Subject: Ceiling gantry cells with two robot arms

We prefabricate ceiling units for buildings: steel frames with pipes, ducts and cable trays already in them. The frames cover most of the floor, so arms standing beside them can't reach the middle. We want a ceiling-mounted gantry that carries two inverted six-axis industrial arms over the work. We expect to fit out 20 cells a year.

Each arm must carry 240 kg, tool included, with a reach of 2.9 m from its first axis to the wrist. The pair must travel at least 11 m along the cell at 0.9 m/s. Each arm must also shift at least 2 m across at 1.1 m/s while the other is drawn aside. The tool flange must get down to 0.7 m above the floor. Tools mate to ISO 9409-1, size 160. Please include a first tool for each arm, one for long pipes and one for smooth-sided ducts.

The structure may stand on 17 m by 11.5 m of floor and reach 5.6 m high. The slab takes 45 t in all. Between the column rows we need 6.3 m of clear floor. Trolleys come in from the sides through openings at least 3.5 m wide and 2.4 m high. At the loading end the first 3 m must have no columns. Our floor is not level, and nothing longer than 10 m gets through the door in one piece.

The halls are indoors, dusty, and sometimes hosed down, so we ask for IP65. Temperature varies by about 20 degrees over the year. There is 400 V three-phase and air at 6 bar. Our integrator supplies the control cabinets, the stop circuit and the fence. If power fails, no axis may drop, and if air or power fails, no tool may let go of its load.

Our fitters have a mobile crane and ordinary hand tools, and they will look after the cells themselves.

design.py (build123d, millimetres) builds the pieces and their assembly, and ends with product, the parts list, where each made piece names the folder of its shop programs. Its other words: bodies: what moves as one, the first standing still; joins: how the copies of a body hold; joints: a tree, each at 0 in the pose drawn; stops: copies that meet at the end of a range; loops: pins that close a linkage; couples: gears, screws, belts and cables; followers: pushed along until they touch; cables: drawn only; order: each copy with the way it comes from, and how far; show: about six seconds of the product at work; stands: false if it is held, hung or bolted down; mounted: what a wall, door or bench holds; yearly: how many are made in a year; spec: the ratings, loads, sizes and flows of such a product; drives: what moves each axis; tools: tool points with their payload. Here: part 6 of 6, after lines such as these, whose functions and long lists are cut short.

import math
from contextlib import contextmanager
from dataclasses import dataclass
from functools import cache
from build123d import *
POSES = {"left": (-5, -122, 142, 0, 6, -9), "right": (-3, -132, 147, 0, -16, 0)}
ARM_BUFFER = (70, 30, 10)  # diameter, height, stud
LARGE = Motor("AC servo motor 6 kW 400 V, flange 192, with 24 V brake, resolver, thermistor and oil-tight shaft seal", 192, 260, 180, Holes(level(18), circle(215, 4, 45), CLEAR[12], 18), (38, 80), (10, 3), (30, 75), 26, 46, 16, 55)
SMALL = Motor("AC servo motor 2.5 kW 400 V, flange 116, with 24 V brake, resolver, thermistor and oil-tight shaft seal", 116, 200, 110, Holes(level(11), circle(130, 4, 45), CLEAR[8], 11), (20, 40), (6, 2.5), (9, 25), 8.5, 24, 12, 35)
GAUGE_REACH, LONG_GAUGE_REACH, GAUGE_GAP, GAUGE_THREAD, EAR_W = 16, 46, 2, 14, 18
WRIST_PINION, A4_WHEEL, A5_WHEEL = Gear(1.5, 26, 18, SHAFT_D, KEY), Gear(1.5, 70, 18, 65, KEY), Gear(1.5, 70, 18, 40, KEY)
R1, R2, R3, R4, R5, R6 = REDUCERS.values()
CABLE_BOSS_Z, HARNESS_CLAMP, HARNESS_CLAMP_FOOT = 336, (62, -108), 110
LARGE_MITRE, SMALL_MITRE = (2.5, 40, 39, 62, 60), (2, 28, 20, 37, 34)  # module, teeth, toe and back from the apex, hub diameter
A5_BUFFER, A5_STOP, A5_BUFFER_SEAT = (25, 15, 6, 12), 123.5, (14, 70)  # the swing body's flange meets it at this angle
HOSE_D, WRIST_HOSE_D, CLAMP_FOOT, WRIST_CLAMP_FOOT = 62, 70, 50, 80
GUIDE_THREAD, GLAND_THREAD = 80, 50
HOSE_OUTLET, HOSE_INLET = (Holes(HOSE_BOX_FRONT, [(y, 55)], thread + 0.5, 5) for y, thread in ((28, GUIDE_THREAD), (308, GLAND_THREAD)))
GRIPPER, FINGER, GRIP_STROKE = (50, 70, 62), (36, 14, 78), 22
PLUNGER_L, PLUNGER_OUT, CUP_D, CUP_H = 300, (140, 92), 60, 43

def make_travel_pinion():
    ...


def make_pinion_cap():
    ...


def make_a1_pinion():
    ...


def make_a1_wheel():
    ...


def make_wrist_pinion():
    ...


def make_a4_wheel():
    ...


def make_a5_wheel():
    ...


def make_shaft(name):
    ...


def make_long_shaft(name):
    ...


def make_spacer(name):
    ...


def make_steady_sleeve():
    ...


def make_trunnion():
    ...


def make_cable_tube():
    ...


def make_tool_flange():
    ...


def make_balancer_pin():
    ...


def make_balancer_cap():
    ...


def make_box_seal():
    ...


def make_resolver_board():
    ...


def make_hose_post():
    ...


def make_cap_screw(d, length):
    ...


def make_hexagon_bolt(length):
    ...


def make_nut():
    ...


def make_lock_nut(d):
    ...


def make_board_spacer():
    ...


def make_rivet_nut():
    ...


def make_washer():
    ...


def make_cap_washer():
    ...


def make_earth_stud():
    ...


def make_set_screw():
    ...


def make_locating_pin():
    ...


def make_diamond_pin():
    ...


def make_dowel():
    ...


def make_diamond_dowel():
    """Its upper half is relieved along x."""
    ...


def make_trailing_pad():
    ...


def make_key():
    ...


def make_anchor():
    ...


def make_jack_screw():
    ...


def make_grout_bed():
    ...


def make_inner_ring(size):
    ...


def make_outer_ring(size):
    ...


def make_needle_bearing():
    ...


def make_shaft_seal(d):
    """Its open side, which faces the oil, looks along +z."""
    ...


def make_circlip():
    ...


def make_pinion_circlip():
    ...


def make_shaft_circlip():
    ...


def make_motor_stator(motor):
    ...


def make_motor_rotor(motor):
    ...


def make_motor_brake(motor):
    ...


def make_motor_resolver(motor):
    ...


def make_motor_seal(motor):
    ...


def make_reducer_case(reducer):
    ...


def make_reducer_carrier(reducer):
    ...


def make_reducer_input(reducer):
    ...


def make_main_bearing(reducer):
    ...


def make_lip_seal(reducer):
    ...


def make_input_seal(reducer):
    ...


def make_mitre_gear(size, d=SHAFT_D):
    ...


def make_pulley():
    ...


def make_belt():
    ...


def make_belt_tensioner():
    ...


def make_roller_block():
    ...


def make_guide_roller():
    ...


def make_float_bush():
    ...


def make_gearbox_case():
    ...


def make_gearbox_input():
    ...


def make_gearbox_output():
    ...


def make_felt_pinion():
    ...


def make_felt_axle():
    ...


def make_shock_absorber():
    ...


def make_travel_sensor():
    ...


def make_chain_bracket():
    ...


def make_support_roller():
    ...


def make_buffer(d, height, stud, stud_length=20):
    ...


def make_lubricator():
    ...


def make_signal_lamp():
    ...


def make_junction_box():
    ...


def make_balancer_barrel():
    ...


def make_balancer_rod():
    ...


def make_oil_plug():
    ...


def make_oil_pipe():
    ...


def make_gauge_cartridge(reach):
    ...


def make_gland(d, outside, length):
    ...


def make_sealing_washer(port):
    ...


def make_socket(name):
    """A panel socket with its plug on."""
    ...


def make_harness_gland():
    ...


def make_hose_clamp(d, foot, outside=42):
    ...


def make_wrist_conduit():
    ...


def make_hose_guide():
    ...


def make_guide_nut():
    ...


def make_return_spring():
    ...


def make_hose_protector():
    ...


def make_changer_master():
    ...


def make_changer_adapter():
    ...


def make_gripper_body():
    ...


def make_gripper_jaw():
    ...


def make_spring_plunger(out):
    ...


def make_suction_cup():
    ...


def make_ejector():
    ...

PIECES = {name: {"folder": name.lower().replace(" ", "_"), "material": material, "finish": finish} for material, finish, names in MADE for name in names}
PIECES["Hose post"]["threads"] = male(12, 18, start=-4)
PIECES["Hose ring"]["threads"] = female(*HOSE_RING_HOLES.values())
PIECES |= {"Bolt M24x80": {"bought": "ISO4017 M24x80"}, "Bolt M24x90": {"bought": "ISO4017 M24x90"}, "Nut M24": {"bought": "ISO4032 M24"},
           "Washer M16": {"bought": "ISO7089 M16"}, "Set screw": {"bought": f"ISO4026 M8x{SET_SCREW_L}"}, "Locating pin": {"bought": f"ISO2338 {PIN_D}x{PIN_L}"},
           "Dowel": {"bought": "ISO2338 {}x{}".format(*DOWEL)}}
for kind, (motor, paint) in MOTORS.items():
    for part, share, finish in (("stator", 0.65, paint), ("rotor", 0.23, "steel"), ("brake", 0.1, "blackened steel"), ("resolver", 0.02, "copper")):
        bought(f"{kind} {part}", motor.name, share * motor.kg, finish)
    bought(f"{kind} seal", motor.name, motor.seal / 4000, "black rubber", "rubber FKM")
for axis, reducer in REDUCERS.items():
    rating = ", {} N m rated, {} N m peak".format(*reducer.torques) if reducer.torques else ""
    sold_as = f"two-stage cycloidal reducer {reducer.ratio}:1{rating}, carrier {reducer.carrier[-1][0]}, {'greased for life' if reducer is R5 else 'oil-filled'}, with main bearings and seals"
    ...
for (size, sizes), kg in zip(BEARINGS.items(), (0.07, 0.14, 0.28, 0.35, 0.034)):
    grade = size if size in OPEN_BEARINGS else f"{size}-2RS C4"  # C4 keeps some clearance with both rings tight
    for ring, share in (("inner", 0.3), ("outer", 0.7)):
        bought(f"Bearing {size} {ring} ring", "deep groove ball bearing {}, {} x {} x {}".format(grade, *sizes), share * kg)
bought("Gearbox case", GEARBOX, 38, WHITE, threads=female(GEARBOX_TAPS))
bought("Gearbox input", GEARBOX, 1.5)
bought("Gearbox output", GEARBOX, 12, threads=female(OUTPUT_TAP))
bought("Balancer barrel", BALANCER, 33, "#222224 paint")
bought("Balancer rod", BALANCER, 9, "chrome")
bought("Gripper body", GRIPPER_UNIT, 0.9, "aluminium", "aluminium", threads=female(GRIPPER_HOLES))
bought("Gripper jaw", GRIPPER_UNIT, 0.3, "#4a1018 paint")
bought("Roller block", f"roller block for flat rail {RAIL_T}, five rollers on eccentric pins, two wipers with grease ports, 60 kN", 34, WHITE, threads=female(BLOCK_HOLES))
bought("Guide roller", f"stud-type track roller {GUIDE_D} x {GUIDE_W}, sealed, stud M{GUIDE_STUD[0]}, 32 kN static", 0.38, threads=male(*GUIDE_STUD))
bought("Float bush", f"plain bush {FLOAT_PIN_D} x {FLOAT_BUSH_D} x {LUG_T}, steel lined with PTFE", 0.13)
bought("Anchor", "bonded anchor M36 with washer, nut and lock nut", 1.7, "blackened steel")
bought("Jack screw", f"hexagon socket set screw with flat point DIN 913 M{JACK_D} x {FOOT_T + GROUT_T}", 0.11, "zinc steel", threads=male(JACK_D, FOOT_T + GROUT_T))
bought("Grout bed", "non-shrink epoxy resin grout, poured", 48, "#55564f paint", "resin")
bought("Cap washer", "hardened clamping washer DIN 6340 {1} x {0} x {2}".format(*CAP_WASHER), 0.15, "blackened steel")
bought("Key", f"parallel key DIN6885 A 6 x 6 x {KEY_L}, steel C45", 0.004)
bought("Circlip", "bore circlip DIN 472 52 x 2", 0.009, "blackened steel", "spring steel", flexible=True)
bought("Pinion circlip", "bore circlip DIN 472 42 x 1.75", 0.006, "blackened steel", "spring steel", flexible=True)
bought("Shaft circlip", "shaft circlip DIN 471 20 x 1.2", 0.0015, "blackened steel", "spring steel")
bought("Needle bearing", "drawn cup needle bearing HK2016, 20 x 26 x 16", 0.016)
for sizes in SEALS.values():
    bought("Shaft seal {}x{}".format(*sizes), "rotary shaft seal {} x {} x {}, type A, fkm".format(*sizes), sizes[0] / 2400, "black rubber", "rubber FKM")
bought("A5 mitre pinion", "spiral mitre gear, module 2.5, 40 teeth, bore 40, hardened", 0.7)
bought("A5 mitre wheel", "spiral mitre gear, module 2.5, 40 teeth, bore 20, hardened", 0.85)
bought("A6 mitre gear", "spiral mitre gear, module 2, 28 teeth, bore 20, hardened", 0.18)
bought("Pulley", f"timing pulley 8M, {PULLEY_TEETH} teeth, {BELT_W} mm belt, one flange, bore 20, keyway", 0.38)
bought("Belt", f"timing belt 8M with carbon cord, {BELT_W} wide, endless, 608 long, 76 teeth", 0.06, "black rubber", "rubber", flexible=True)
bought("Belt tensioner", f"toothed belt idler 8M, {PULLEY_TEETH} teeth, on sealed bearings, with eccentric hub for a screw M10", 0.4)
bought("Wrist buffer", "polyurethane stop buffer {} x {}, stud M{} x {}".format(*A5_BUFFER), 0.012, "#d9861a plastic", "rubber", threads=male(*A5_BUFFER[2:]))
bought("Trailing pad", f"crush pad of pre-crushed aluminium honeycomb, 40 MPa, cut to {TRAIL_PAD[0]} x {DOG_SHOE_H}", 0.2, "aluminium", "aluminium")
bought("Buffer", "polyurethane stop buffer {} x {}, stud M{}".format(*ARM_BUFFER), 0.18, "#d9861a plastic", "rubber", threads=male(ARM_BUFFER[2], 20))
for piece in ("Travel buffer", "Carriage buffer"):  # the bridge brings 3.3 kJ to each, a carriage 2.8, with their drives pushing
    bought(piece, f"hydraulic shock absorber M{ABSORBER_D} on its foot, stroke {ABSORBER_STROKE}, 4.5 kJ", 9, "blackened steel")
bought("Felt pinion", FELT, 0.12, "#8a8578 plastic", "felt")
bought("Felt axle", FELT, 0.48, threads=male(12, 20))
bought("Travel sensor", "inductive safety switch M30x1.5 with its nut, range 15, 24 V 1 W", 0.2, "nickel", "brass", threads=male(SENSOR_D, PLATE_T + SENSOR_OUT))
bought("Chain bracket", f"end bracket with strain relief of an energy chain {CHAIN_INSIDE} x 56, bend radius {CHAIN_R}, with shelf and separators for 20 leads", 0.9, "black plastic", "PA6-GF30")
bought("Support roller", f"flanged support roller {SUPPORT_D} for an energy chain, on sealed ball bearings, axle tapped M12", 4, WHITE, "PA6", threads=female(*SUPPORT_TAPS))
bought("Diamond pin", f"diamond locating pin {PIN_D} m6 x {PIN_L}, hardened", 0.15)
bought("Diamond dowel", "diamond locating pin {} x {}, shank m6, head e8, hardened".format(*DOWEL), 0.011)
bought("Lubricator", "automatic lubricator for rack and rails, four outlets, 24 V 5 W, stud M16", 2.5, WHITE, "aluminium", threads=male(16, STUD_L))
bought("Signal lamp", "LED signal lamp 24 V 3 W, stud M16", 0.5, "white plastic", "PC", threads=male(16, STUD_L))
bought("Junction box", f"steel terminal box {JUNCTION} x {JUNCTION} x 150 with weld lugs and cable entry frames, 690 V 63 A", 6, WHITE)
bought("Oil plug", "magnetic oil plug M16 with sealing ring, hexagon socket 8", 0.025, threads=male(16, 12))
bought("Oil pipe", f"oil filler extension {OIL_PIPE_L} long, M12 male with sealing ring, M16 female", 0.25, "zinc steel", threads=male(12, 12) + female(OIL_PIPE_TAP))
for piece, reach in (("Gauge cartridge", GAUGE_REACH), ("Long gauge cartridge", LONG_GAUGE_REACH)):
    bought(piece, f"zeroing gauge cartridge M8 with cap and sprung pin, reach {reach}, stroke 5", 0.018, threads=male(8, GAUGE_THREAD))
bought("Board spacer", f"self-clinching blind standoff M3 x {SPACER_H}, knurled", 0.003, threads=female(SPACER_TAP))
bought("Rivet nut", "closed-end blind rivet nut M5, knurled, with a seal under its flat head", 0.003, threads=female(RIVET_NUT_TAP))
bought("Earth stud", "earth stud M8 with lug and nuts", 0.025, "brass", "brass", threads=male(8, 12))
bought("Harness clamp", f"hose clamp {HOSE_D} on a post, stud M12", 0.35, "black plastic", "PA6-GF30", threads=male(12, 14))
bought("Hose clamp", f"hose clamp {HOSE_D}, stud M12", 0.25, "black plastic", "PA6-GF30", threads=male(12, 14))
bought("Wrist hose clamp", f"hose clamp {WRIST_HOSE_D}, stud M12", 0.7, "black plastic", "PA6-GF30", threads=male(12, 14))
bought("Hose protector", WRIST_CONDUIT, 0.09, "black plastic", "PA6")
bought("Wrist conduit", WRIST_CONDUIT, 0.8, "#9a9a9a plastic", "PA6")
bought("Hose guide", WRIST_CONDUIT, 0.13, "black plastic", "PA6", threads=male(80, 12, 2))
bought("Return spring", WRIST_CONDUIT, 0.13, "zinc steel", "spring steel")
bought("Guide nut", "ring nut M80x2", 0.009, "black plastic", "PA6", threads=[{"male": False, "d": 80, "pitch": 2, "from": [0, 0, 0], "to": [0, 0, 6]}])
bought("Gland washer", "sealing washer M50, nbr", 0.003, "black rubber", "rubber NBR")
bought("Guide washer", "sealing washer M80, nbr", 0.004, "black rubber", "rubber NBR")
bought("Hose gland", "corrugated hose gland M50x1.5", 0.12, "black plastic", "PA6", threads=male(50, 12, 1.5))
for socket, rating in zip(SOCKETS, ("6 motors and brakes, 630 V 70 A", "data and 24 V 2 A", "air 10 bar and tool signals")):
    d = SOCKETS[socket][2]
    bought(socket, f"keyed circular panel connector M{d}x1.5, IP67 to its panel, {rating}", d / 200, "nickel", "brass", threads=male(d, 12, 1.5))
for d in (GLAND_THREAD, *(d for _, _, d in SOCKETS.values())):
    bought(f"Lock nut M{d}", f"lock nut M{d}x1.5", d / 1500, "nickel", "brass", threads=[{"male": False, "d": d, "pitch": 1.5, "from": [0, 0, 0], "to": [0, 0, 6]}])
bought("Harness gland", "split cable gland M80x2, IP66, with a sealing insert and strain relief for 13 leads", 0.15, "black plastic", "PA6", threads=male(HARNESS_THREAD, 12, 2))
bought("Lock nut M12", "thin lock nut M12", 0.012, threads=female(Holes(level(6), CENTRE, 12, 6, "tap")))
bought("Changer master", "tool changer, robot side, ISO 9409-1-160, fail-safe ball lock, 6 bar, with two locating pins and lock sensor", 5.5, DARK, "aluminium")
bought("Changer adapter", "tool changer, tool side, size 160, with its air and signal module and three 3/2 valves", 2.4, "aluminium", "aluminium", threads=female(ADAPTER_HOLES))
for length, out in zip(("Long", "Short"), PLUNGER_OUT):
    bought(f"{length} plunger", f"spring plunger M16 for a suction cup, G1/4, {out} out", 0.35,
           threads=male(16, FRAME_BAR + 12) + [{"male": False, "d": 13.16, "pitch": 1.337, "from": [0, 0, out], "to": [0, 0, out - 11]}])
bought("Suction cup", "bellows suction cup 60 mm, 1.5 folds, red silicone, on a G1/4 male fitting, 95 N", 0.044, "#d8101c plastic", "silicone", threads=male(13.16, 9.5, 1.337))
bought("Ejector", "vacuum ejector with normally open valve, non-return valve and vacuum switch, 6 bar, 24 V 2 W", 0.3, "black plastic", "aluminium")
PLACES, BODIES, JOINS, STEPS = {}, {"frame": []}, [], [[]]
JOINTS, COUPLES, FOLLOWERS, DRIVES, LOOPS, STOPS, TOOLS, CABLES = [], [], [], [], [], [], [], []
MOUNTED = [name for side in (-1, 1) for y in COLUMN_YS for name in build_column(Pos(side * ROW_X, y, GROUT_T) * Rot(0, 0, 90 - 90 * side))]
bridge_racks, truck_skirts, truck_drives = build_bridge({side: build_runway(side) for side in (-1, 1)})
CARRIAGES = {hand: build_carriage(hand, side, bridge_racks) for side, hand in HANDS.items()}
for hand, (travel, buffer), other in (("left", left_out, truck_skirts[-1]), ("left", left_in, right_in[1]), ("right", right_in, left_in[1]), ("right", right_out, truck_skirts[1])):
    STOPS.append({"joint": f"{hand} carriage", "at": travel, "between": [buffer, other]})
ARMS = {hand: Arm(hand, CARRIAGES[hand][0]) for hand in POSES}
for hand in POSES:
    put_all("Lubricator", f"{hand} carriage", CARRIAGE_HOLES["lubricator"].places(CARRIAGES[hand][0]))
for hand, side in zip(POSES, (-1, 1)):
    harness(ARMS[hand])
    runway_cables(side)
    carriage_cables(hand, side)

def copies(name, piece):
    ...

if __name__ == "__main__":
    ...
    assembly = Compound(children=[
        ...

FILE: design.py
        *copies("Steady sleeve", make_steady_sleeve()),  # Steady sleeve
        *copies("Bearing spacer", make_spacer("Bearing spacer")),  # Bearing spacer
        *copies("A4 pinion spacer", make_spacer("A4 pinion spacer")),  # A4 pinion spacer
        *copies("A5 pinion spacer", make_spacer("A5 pinion spacer")),  # A5 pinion spacer
        *copies("A5 mitre spacer", make_spacer("A5 mitre spacer")),  # A5 mitre spacer
        *copies("A6 mitre spacer", make_spacer("A6 mitre spacer")),  # A6 mitre spacer
        *copies("Pulley spacer", make_spacer("Pulley spacer")),  # Pulley spacer
        *copies("Rear tube spacer", make_spacer("Rear tube spacer")),  # Rear tube spacer
        *copies("Front tube spacer", make_spacer("Front tube spacer")),  # Front tube spacer
        *copies("Trunnion", make_trunnion()),  # Trunnion
        *copies("Cable tube", make_cable_tube()),  # Cable tube
        *copies("Hose post", make_hose_post()),  # Hose post
        *copies("Balancer cap", make_balancer_cap()),  # Balancer cap
        *copies("Travel pinion", make_travel_pinion()),  # Travel pinion
        *copies("Pinion cap", make_pinion_cap()),  # Pinion cap
        *copies("A1 pinion", make_a1_pinion()),  # A1 pinion
        *copies("A1 wheel", make_a1_wheel()),  # A1 wheel
        *copies("Wrist pinion", make_wrist_pinion()),  # Wrist pinion
        *copies("A4 wheel", make_a4_wheel()),  # A4 wheel
        *copies("A5 wheel", make_a5_wheel()),  # A5 wheel
        *copies("A4 shaft", make_long_shaft("A4 shaft")),  # A4 shaft
        *copies("A5 shaft", make_long_shaft("A5 shaft")),  # A5 shaft
        *copies("A6 shaft", make_shaft("A6 shaft")),  # A6 shaft
        *copies("A5 tube", make_shaft("A5 tube")),  # A5 tube
        *copies("A5 cross shaft", make_shaft("A5 cross shaft")),  # A5 cross shaft
        *copies("A6 cross shaft", make_shaft("A6 cross shaft")),  # A6 cross shaft
        *copies("Balancer pin", make_balancer_pin()),  # Balancer pin
        *copies("Tool flange", make_tool_flange()),  # Tool flange
        *copies("Resolver board", make_resolver_board()),  # Resolver board
        *copies("Bolt M24x80", make_hexagon_bolt(80)),  # Bolt M24x80
        *copies("Bolt M24x90", make_hexagon_bolt(90)),  # Bolt M24x90
        *copies("Nut M24", make_nut()),  # Nut M24
        *copies("Washer M16", make_washer()),  # Washer M16
        *copies("Set screw", make_set_screw()),  # Set screw
        *copies("Locating pin", make_locating_pin()),  # Locating pin
        *copies("Diamond pin", make_diamond_pin()),  # Diamond pin
        *copies("Dowel", make_dowel()),  # Dowel
        *copies("Diamond dowel", make_diamond_dowel()),  # Diamond dowel
        *copies("Main motor stator", make_motor_stator(LARGE)),  # Main motor stator
        *copies("Main motor rotor", make_motor_rotor(LARGE)),  # Main motor rotor
        *copies("Main motor brake", make_motor_brake(LARGE)),  # Main motor brake
        *copies("Main motor resolver", make_motor_resolver(LARGE)),  # Main motor resolver
        *copies("Main motor seal", make_motor_seal(LARGE)),  # Main motor seal
        *copies("Wrist motor stator", make_motor_stator(SMALL)),  # Wrist motor stator
        *copies("Wrist motor rotor", make_motor_rotor(SMALL)),  # Wrist motor rotor
        *copies("Wrist motor brake", make_motor_brake(SMALL)),  # Wrist motor brake
        *copies("Wrist motor resolver", make_motor_resolver(SMALL)),  # Wrist motor resolver
        *copies("Wrist motor seal", make_motor_seal(SMALL)),  # Wrist motor seal
        *copies("Travel motor stator", make_motor_stator(LARGE)),  # Travel motor stator
        *copies("Travel motor rotor", make_motor_rotor(LARGE)),  # Travel motor rotor
        *copies("Travel motor brake", make_motor_brake(LARGE)),  # Travel motor brake
        *copies("Travel motor resolver", make_motor_resolver(LARGE)),  # Travel motor resolver
        *copies("Travel motor seal", make_motor_seal(LARGE)),  # Travel motor seal
        *copies("A1 reducer case", make_reducer_case(R1)),  # A1 reducer case
        *copies("A1 reducer carrier", make_reducer_carrier(R1)),  # A1 reducer carrier
        *copies("A1 reducer input", make_reducer_input(R1)),  # A1 reducer input
        *copies("A1 main bearing", make_main_bearing(R1)),  # A1 main bearing
        *copies("A1 lip seal", make_lip_seal(R1)),  # A1 lip seal
        *copies("A1 input seal", make_input_seal(R1)),  # A1 input seal
        *copies("A2 reducer case", make_reducer_case(R2)),  # A2 reducer case
        *copies("A2 reducer carrier", make_reducer_carrier(R2)),  # A2 reducer carrier
        *copies("A2 reducer input", make_reducer_input(R2)),  # A2 reducer input
        *copies("A2 main bearing", make_main_bearing(R2)),  # A2 main bearing
        *copies("A2 lip seal", make_lip_seal(R2)),  # A2 lip seal
        *copies("A3 reducer case", make_reducer_case(R3)),  # A3 reducer case
        *copies("A3 reducer carrier", make_reducer_carrier(R3)),  # A3 reducer carrier
        *copies("A3 reducer input", make_reducer_input(R3)),  # A3 reducer input
        *copies("A3 main bearing", make_main_bearing(R3)),  # A3 main bearing
        *copies("A3 lip seal", make_lip_seal(R3)),  # A3 lip seal
        *copies("A4 reducer case", make_reducer_case(R4)),  # A4 reducer case
        *copies("A4 reducer carrier", make_reducer_carrier(R4)),  # A4 reducer carrier
        *copies("A4 reducer input", make_reducer_input(R4)),  # A4 reducer input
        *copies("A4 main bearing", make_main_bearing(R4)),  # A4 main bearing
        *copies("A4 lip seal", make_lip_seal(R4)),  # A4 lip seal
        *copies("A5 reducer case", make_reducer_case(R5)),  # A5 reducer case
        *copies("A5 reducer carrier", make_reducer_carrier(R5)),  # A5 reducer carrier
        *copies("A5 reducer input", make_reducer_input(R5)),  # A5 reducer input
        *copies("A5 main bearing", make_main_bearing(R5)),  # A5 main bearing
        *copies("A5 lip seal", make_lip_seal(R5)),  # A5 lip seal
        *copies("A5 input seal", make_input_seal(R5)),  # A5 input seal
        *copies("A6 reducer case", make_reducer_case(R6)),  # A6 reducer case
        *copies("A6 reducer carrier", make_reducer_carrier(R6)),  # A6 reducer carrier
        *copies("A6 reducer input", make_reducer_input(R6)),  # A6 reducer input
        *copies("A6 main bearing", make_main_bearing(R6)),  # A6 main bearing
        *copies("A6 lip seal", make_lip_seal(R6)),  # A6 lip seal
        *copies("Bearing 6004 inner ring", make_inner_ring("6004")),  # Bearing 6004 inner ring
        *copies("Bearing 6004 outer ring", make_outer_ring("6004")),  # Bearing 6004 outer ring
        *copies("Bearing 6304 inner ring", make_inner_ring("6304")),  # Bearing 6304 inner ring
        *copies("Bearing 6304 outer ring", make_outer_ring("6304")),  # Bearing 6304 outer ring
        *copies("Bearing 16012 inner ring", make_inner_ring("16012")),  # Bearing 16012 inner ring
        *copies("Bearing 16012 outer ring", make_outer_ring("16012")),  # Bearing 16012 outer ring
        *copies("Bearing 6306 inner ring", make_inner_ring("6306")),  # Bearing 6306 inner ring
        *copies("Bearing 6306 outer ring", make_outer_ring("6306")),  # Bearing 6306 outer ring
        *copies("Bearing 6808 inner ring", make_inner_ring("6808")),  # Bearing 6808 inner ring
        *copies("Bearing 6808 outer ring", make_outer_ring("6808")),  # Bearing 6808 outer ring
        *copies("Gearbox case", make_gearbox_case()),  # Gearbox case
        *copies("Gearbox input", make_gearbox_input()),  # Gearbox input
        *copies("Gearbox output", make_gearbox_output()),  # Gearbox output
        *copies("Balancer barrel", make_balancer_barrel()),  # Balancer barrel
        *copies("Balancer rod", make_balancer_rod()),  # Balancer rod
        *copies("Gripper body", make_gripper_body()),  # Gripper body
        *copies("Gripper jaw", make_gripper_jaw()),  # Gripper jaw
        *copies("Roller block", make_roller_block()),  # Roller block
        *copies("Guide roller", make_guide_roller()),  # Guide roller
        *copies("Float bush", make_float_bush()),  # Float bush
        *copies("Anchor", make_anchor()),  # Anchor
        *copies("Jack screw", make_jack_screw()),  # Jack screw
        *copies("Grout bed", make_grout_bed()),  # Grout bed
        *copies("Cap washer", make_cap_washer()),  # Cap washer
        *copies("Key", make_key()),  # Key
        *copies("Circlip", make_circlip()),  # Circlip
        *copies("Pinion circlip", make_pinion_circlip()),  # Pinion circlip
        *copies("Shaft circlip", make_shaft_circlip()),  # Shaft circlip
        *copies("Needle bearing", make_needle_bearing()),  # Needle bearing
        *copies("Shaft seal 20x35", make_shaft_seal(20)),  # Shaft seal 20x35
        *copies("Shaft seal 26x42", make_shaft_seal(26)),  # Shaft seal 26x42
        *copies("Shaft seal 60x80", make_shaft_seal(60)),  # Shaft seal 60x80
        *copies("Shaft seal 70x85", make_shaft_seal(70)),  # Shaft seal 70x85
        *copies("Shaft seal 75x95", make_shaft_seal(75)),  # Shaft seal 75x95
        *copies("A5 mitre pinion", make_mitre_gear(LARGE_MITRE, A5_WHEEL.shaft)),  # A5 mitre pinion
        *copies("A5 mitre wheel", make_mitre_gear(LARGE_MITRE)),  # A5 mitre wheel
        *copies("A6 mitre gear", make_mitre_gear(SMALL_MITRE)),  # A6 mitre gear
        *copies("Pulley", make_pulley()),  # Pulley
        *copies("Belt", make_belt()),  # Belt
        *copies("Belt tensioner", make_belt_tensioner()),  # Belt tensioner
        *copies("Buffer", make_buffer(*ARM_BUFFER)),  # Buffer
        *copies("Wrist buffer", make_buffer(*A5_BUFFER)),  # Wrist buffer
        *copies("Trailing pad", make_trailing_pad()),  # Trailing pad
        *copies("Travel buffer", make_shock_absorber()),  # Travel buffer
        *copies("Carriage buffer", make_shock_absorber()),  # Carriage buffer
        *copies("Lubricator", make_lubricator()),  # Lubricator
        *copies("Felt pinion", make_felt_pinion()),  # Felt pinion
        *copies("Felt axle", make_felt_axle()),  # Felt axle
        *copies("Travel sensor", make_travel_sensor()),  # Travel sensor
        *copies("Chain bracket", make_chain_bracket()),  # Chain bracket
        *copies("Support roller", make_support_roller()),  # Support roller
        *copies("Signal lamp", make_signal_lamp()),  # Signal lamp
        *copies("Junction box", make_junction_box()),  # Junction box
        *copies("Oil plug", make_oil_plug()),  # Oil plug
        *copies("Oil pipe", make_oil_pipe()),  # Oil pipe
        *copies("Gauge cartridge", make_gauge_cartridge(GAUGE_REACH)),  # Gauge cartridge
        *copies("Long gauge cartridge", make_gauge_cartridge(LONG_GAUGE_REACH)),  # Long gauge cartridge
        *copies("Board spacer", make_board_spacer()),  # Board spacer
        *copies("Rivet nut", make_rivet_nut()),  # Rivet nut
        *copies("Earth stud", make_earth_stud()),  # Earth stud
        *copies("Harness clamp", make_hose_clamp(HOSE_D, HARNESS_CLAMP_FOOT)),  # Harness clamp
        *copies("Hose clamp", make_hose_clamp(HOSE_D, CLAMP_FOOT)),  # Hose clamp
        *copies("Wrist hose clamp", make_hose_clamp(WRIST_HOSE_D, WRIST_CLAMP_FOOT, 72)),  # Wrist hose clamp
        *copies("Hose protector", make_hose_protector()),  # Hose protector
        *copies("Wrist conduit", make_wrist_conduit()),  # Wrist conduit
        *copies("Hose guide", make_hose_guide()),  # Hose guide
        *copies("Return spring", make_return_spring()),  # Return spring
        *copies("Guide nut", make_guide_nut()),  # Guide nut
        *copies("Gland washer", make_sealing_washer(HOSE_INLET)),  # Gland washer
        *copies("Guide washer", make_sealing_washer(HOSE_OUTLET)),  # Guide washer
        *copies("Hose gland", make_gland(GLAND_THREAD, 84, 50)),  # Hose gland
        *copies("Motor socket", make_socket("Motor socket")),  # Motor socket
        *copies("Lock nut M50", make_lock_nut(50)),  # Lock nut M50
        *copies("Lock nut M63", make_lock_nut(63)),  # Lock nut M63
        *copies("Data socket", make_socket("Data socket")),  # Data socket
        *copies("Lock nut M25", make_lock_nut(25)),  # Lock nut M25
        *copies("Media socket", make_socket("Media socket")),  # Media socket
        *copies("Lock nut M32", make_lock_nut(32)),  # Lock nut M32
        *copies("Harness gland", make_harness_gland()),  # Harness gland
        *copies("Box seal", make_box_seal()),  # Box seal
        *copies("Lock nut M12", make_lock_nut(12)),  # Lock nut M12
        *copies("Changer master", make_changer_master()),  # Changer master
        *copies("Changer adapter", make_changer_adapter()),  # Changer adapter
        *copies("Long plunger", make_spring_plunger(PLUNGER_OUT[0])),  # Long plunger
        *copies("Short plunger", make_spring_plunger(PLUNGER_OUT[1])),  # Short plunger
        *copies("Suction cup", make_suction_cup()),  # Suction cup
        *copies("Ejector", make_ejector()),  # Ejector
        *copies("Screw M3x6", make_cap_screw(3, 6)),  # Screw M3x6
        *copies("Screw M5x10", make_cap_screw(5, 10)),  # Screw M5x10
        *copies("Screw M5x16", make_cap_screw(5, 16)),  # Screw M5x16
        *copies("Screw M6x20", make_cap_screw(6, 20)),  # Screw M6x20
        *copies("Screw M6x60", make_cap_screw(6, 60)),  # Screw M6x60
        *copies("Screw M8x16", make_cap_screw(8, 16)),  # Screw M8x16
        *copies("Screw M8x25", make_cap_screw(8, 25)),  # Screw M8x25
        *copies("Screw M8x45", make_cap_screw(8, 45)),  # Screw M8x45
        *copies("Screw M8x65", make_cap_screw(8, 65)),  # Screw M8x65
        *copies("Screw M8x80", make_cap_screw(8, 80)),  # Screw M8x80
        *copies("Screw M8x110", make_cap_screw(8, 110)),  # Screw M8x110
        *copies("Screw M10x25", make_cap_screw(10, 25)),  # Screw M10x25
        *copies("Screw M10x35", make_cap_screw(10, 35)),  # Screw M10x35
        *copies("Screw M10x50", make_cap_screw(10, 50)),  # Screw M10x50
        *copies("Screw M10x65", make_cap_screw(10, 65)),  # Screw M10x65
        *copies("Screw M10x80", make_cap_screw(10, 80)),  # Screw M10x80
        *copies("Screw M12x25", make_cap_screw(12, 25)),  # Screw M12x25
        *copies("Screw M12x30", make_cap_screw(12, 30)),  # Screw M12x30
        *copies("Screw M12x35", make_cap_screw(12, 35)),  # Screw M12x35
        *copies("Screw M12x40", make_cap_screw(12, 40)),  # Screw M12x40
        *copies("Screw M12x50", make_cap_screw(12, 50)),  # Screw M12x50
        *copies("Screw M12x60", make_cap_screw(12, 60)),  # Screw M12x60
        *copies("Screw M16x50", make_cap_screw(16, 50)),  # Screw M16x50

        *copies("Screw M16x60", make_cap_screw(16, 60)),  # Screw M16x60
        *copies("Screw M16x65", make_cap_screw(16, 65)),  # Screw M16x65
        *copies("Screw M16x110", make_cap_screw(16, 110)),  # Screw M16x110
        *copies("Screw M16x150", make_cap_screw(16, 150)),  # Screw M16x150
    ])


def pose(hand, *angles):
    return {f"{hand} A{k + 1}": angle - POSES[hand][k] for k, angle in enumerate(angles)}


product = {
    "name": "Ceiling gantry with two inverted six-axis arms",
    "yearly": 20,
    "pieces": PIECES,
    "bodies": BODIES,
    "joins": JOINS,  # cap screws are of class 12.9; screws go in with thread locker, and the faces of oil rooms, covers and lids with liquid gasket; neither is listed
    "joints": JOINTS,
    "stops": STOPS,
    "loops": LOOPS,
    "couples": COUPLES,
    "followers": FOLLOWERS,
    # A2: 3.6 L of nitrogen give the counterbalance 32.5 kN (166 bar) with the arm stretched, where it takes 6.7 of 12.8 kN m, and 37.2 kN (189 bar) at its shortest.
    # The motor is left with 6.1 kN m at most, in any pose, with or without the payload, of which the tool is a part, while the load's centre is at the flange.
    # With the load 0.27 m beyond it and the gas 10 degrees colder than when it was charged, that is 7.0, against 8.0 continuous.
    "drives": DRIVES,
    "tools": TOOLS,
    # Supply, from each arm's cabinet (left out) by way of the runway's junction box and two drag chains:
    #   600 V link from 400 V three-phase, fused 32 A in the cabinet: servo amplifiers, 64 A peak to each large motor (6 mm2, plug M40) and 26 A to each small one (1.5 mm2, plug M23).
    #   Earth: 16 mm2 to the stud on each base and to the junction boxes on runways and bridge, and a core in each motor's power lead.
    #   24 V 10 A, brakes: one safe output for each motor, 1.2 A, on two cores of its power lead.
    #   24 V 2 A, logic: by the data socket to the resolver board, which tracks six resolvers at once, reads six thermistors (J3 to J8), and answers by RS-422.
    #   24 V 4 A and 6 bar, tools: by the media socket and the hoses to the changer's lock sensor, the grippers and the ejector with its vacuum switch.
    #   Without air or power the grippers stay shut, but the ejector keeps its vacuum only until it leaks away: the suction frame still needs its catches.
    #   The travel motors' resolvers, the travel sensors, the lubricators and the lamps go straight to the cabinet. Its two-channel stop circuit removes torque and drops all brakes.
    "cables": CABLES,
    "order": STEPS[0],
    "show": [
        {"move": {"bridge": 1800, "left carriage": 1350, "right carriage": -300, **pose("left", 10, -85, 70, 0, -60, 60), **pose("right", 60, -80, 65, 30, -60, 40)}, "seconds": 2},
        {"move": {**pose("left", 0, -65, 15, 0, -40, 90), **pose("right", 50, -65, 15, 0, -40, 90)}, "seconds": 1.2},
        {"move": {f"left finger {k}": GRIP_STROKE for k in (1, 2, 3)}, "seconds": 0.4},
        {"move": {"bridge": 1200, **pose("left", 25, -90, 80, -45, -50, 45), **pose("right", 20, -90, 80, 45, -50, 0)}, "seconds": 1.2},
        {"move": {"bridge": 0, "left carriage": 0, "right carriage": 0, **pose("left", *POSES["left"]), **pose("right", *POSES["right"]), **{f"left finger {k}": 0 for k in (1, 2, 3)}}, "seconds": 1.6},
    ],
    "stands": False,
    "mounted": MOUNTED,
    "spec": {"grams": 37000000, "volts": 400, "ip": 65},  # two arms of 1145 kg; gantry and tools estimated
}
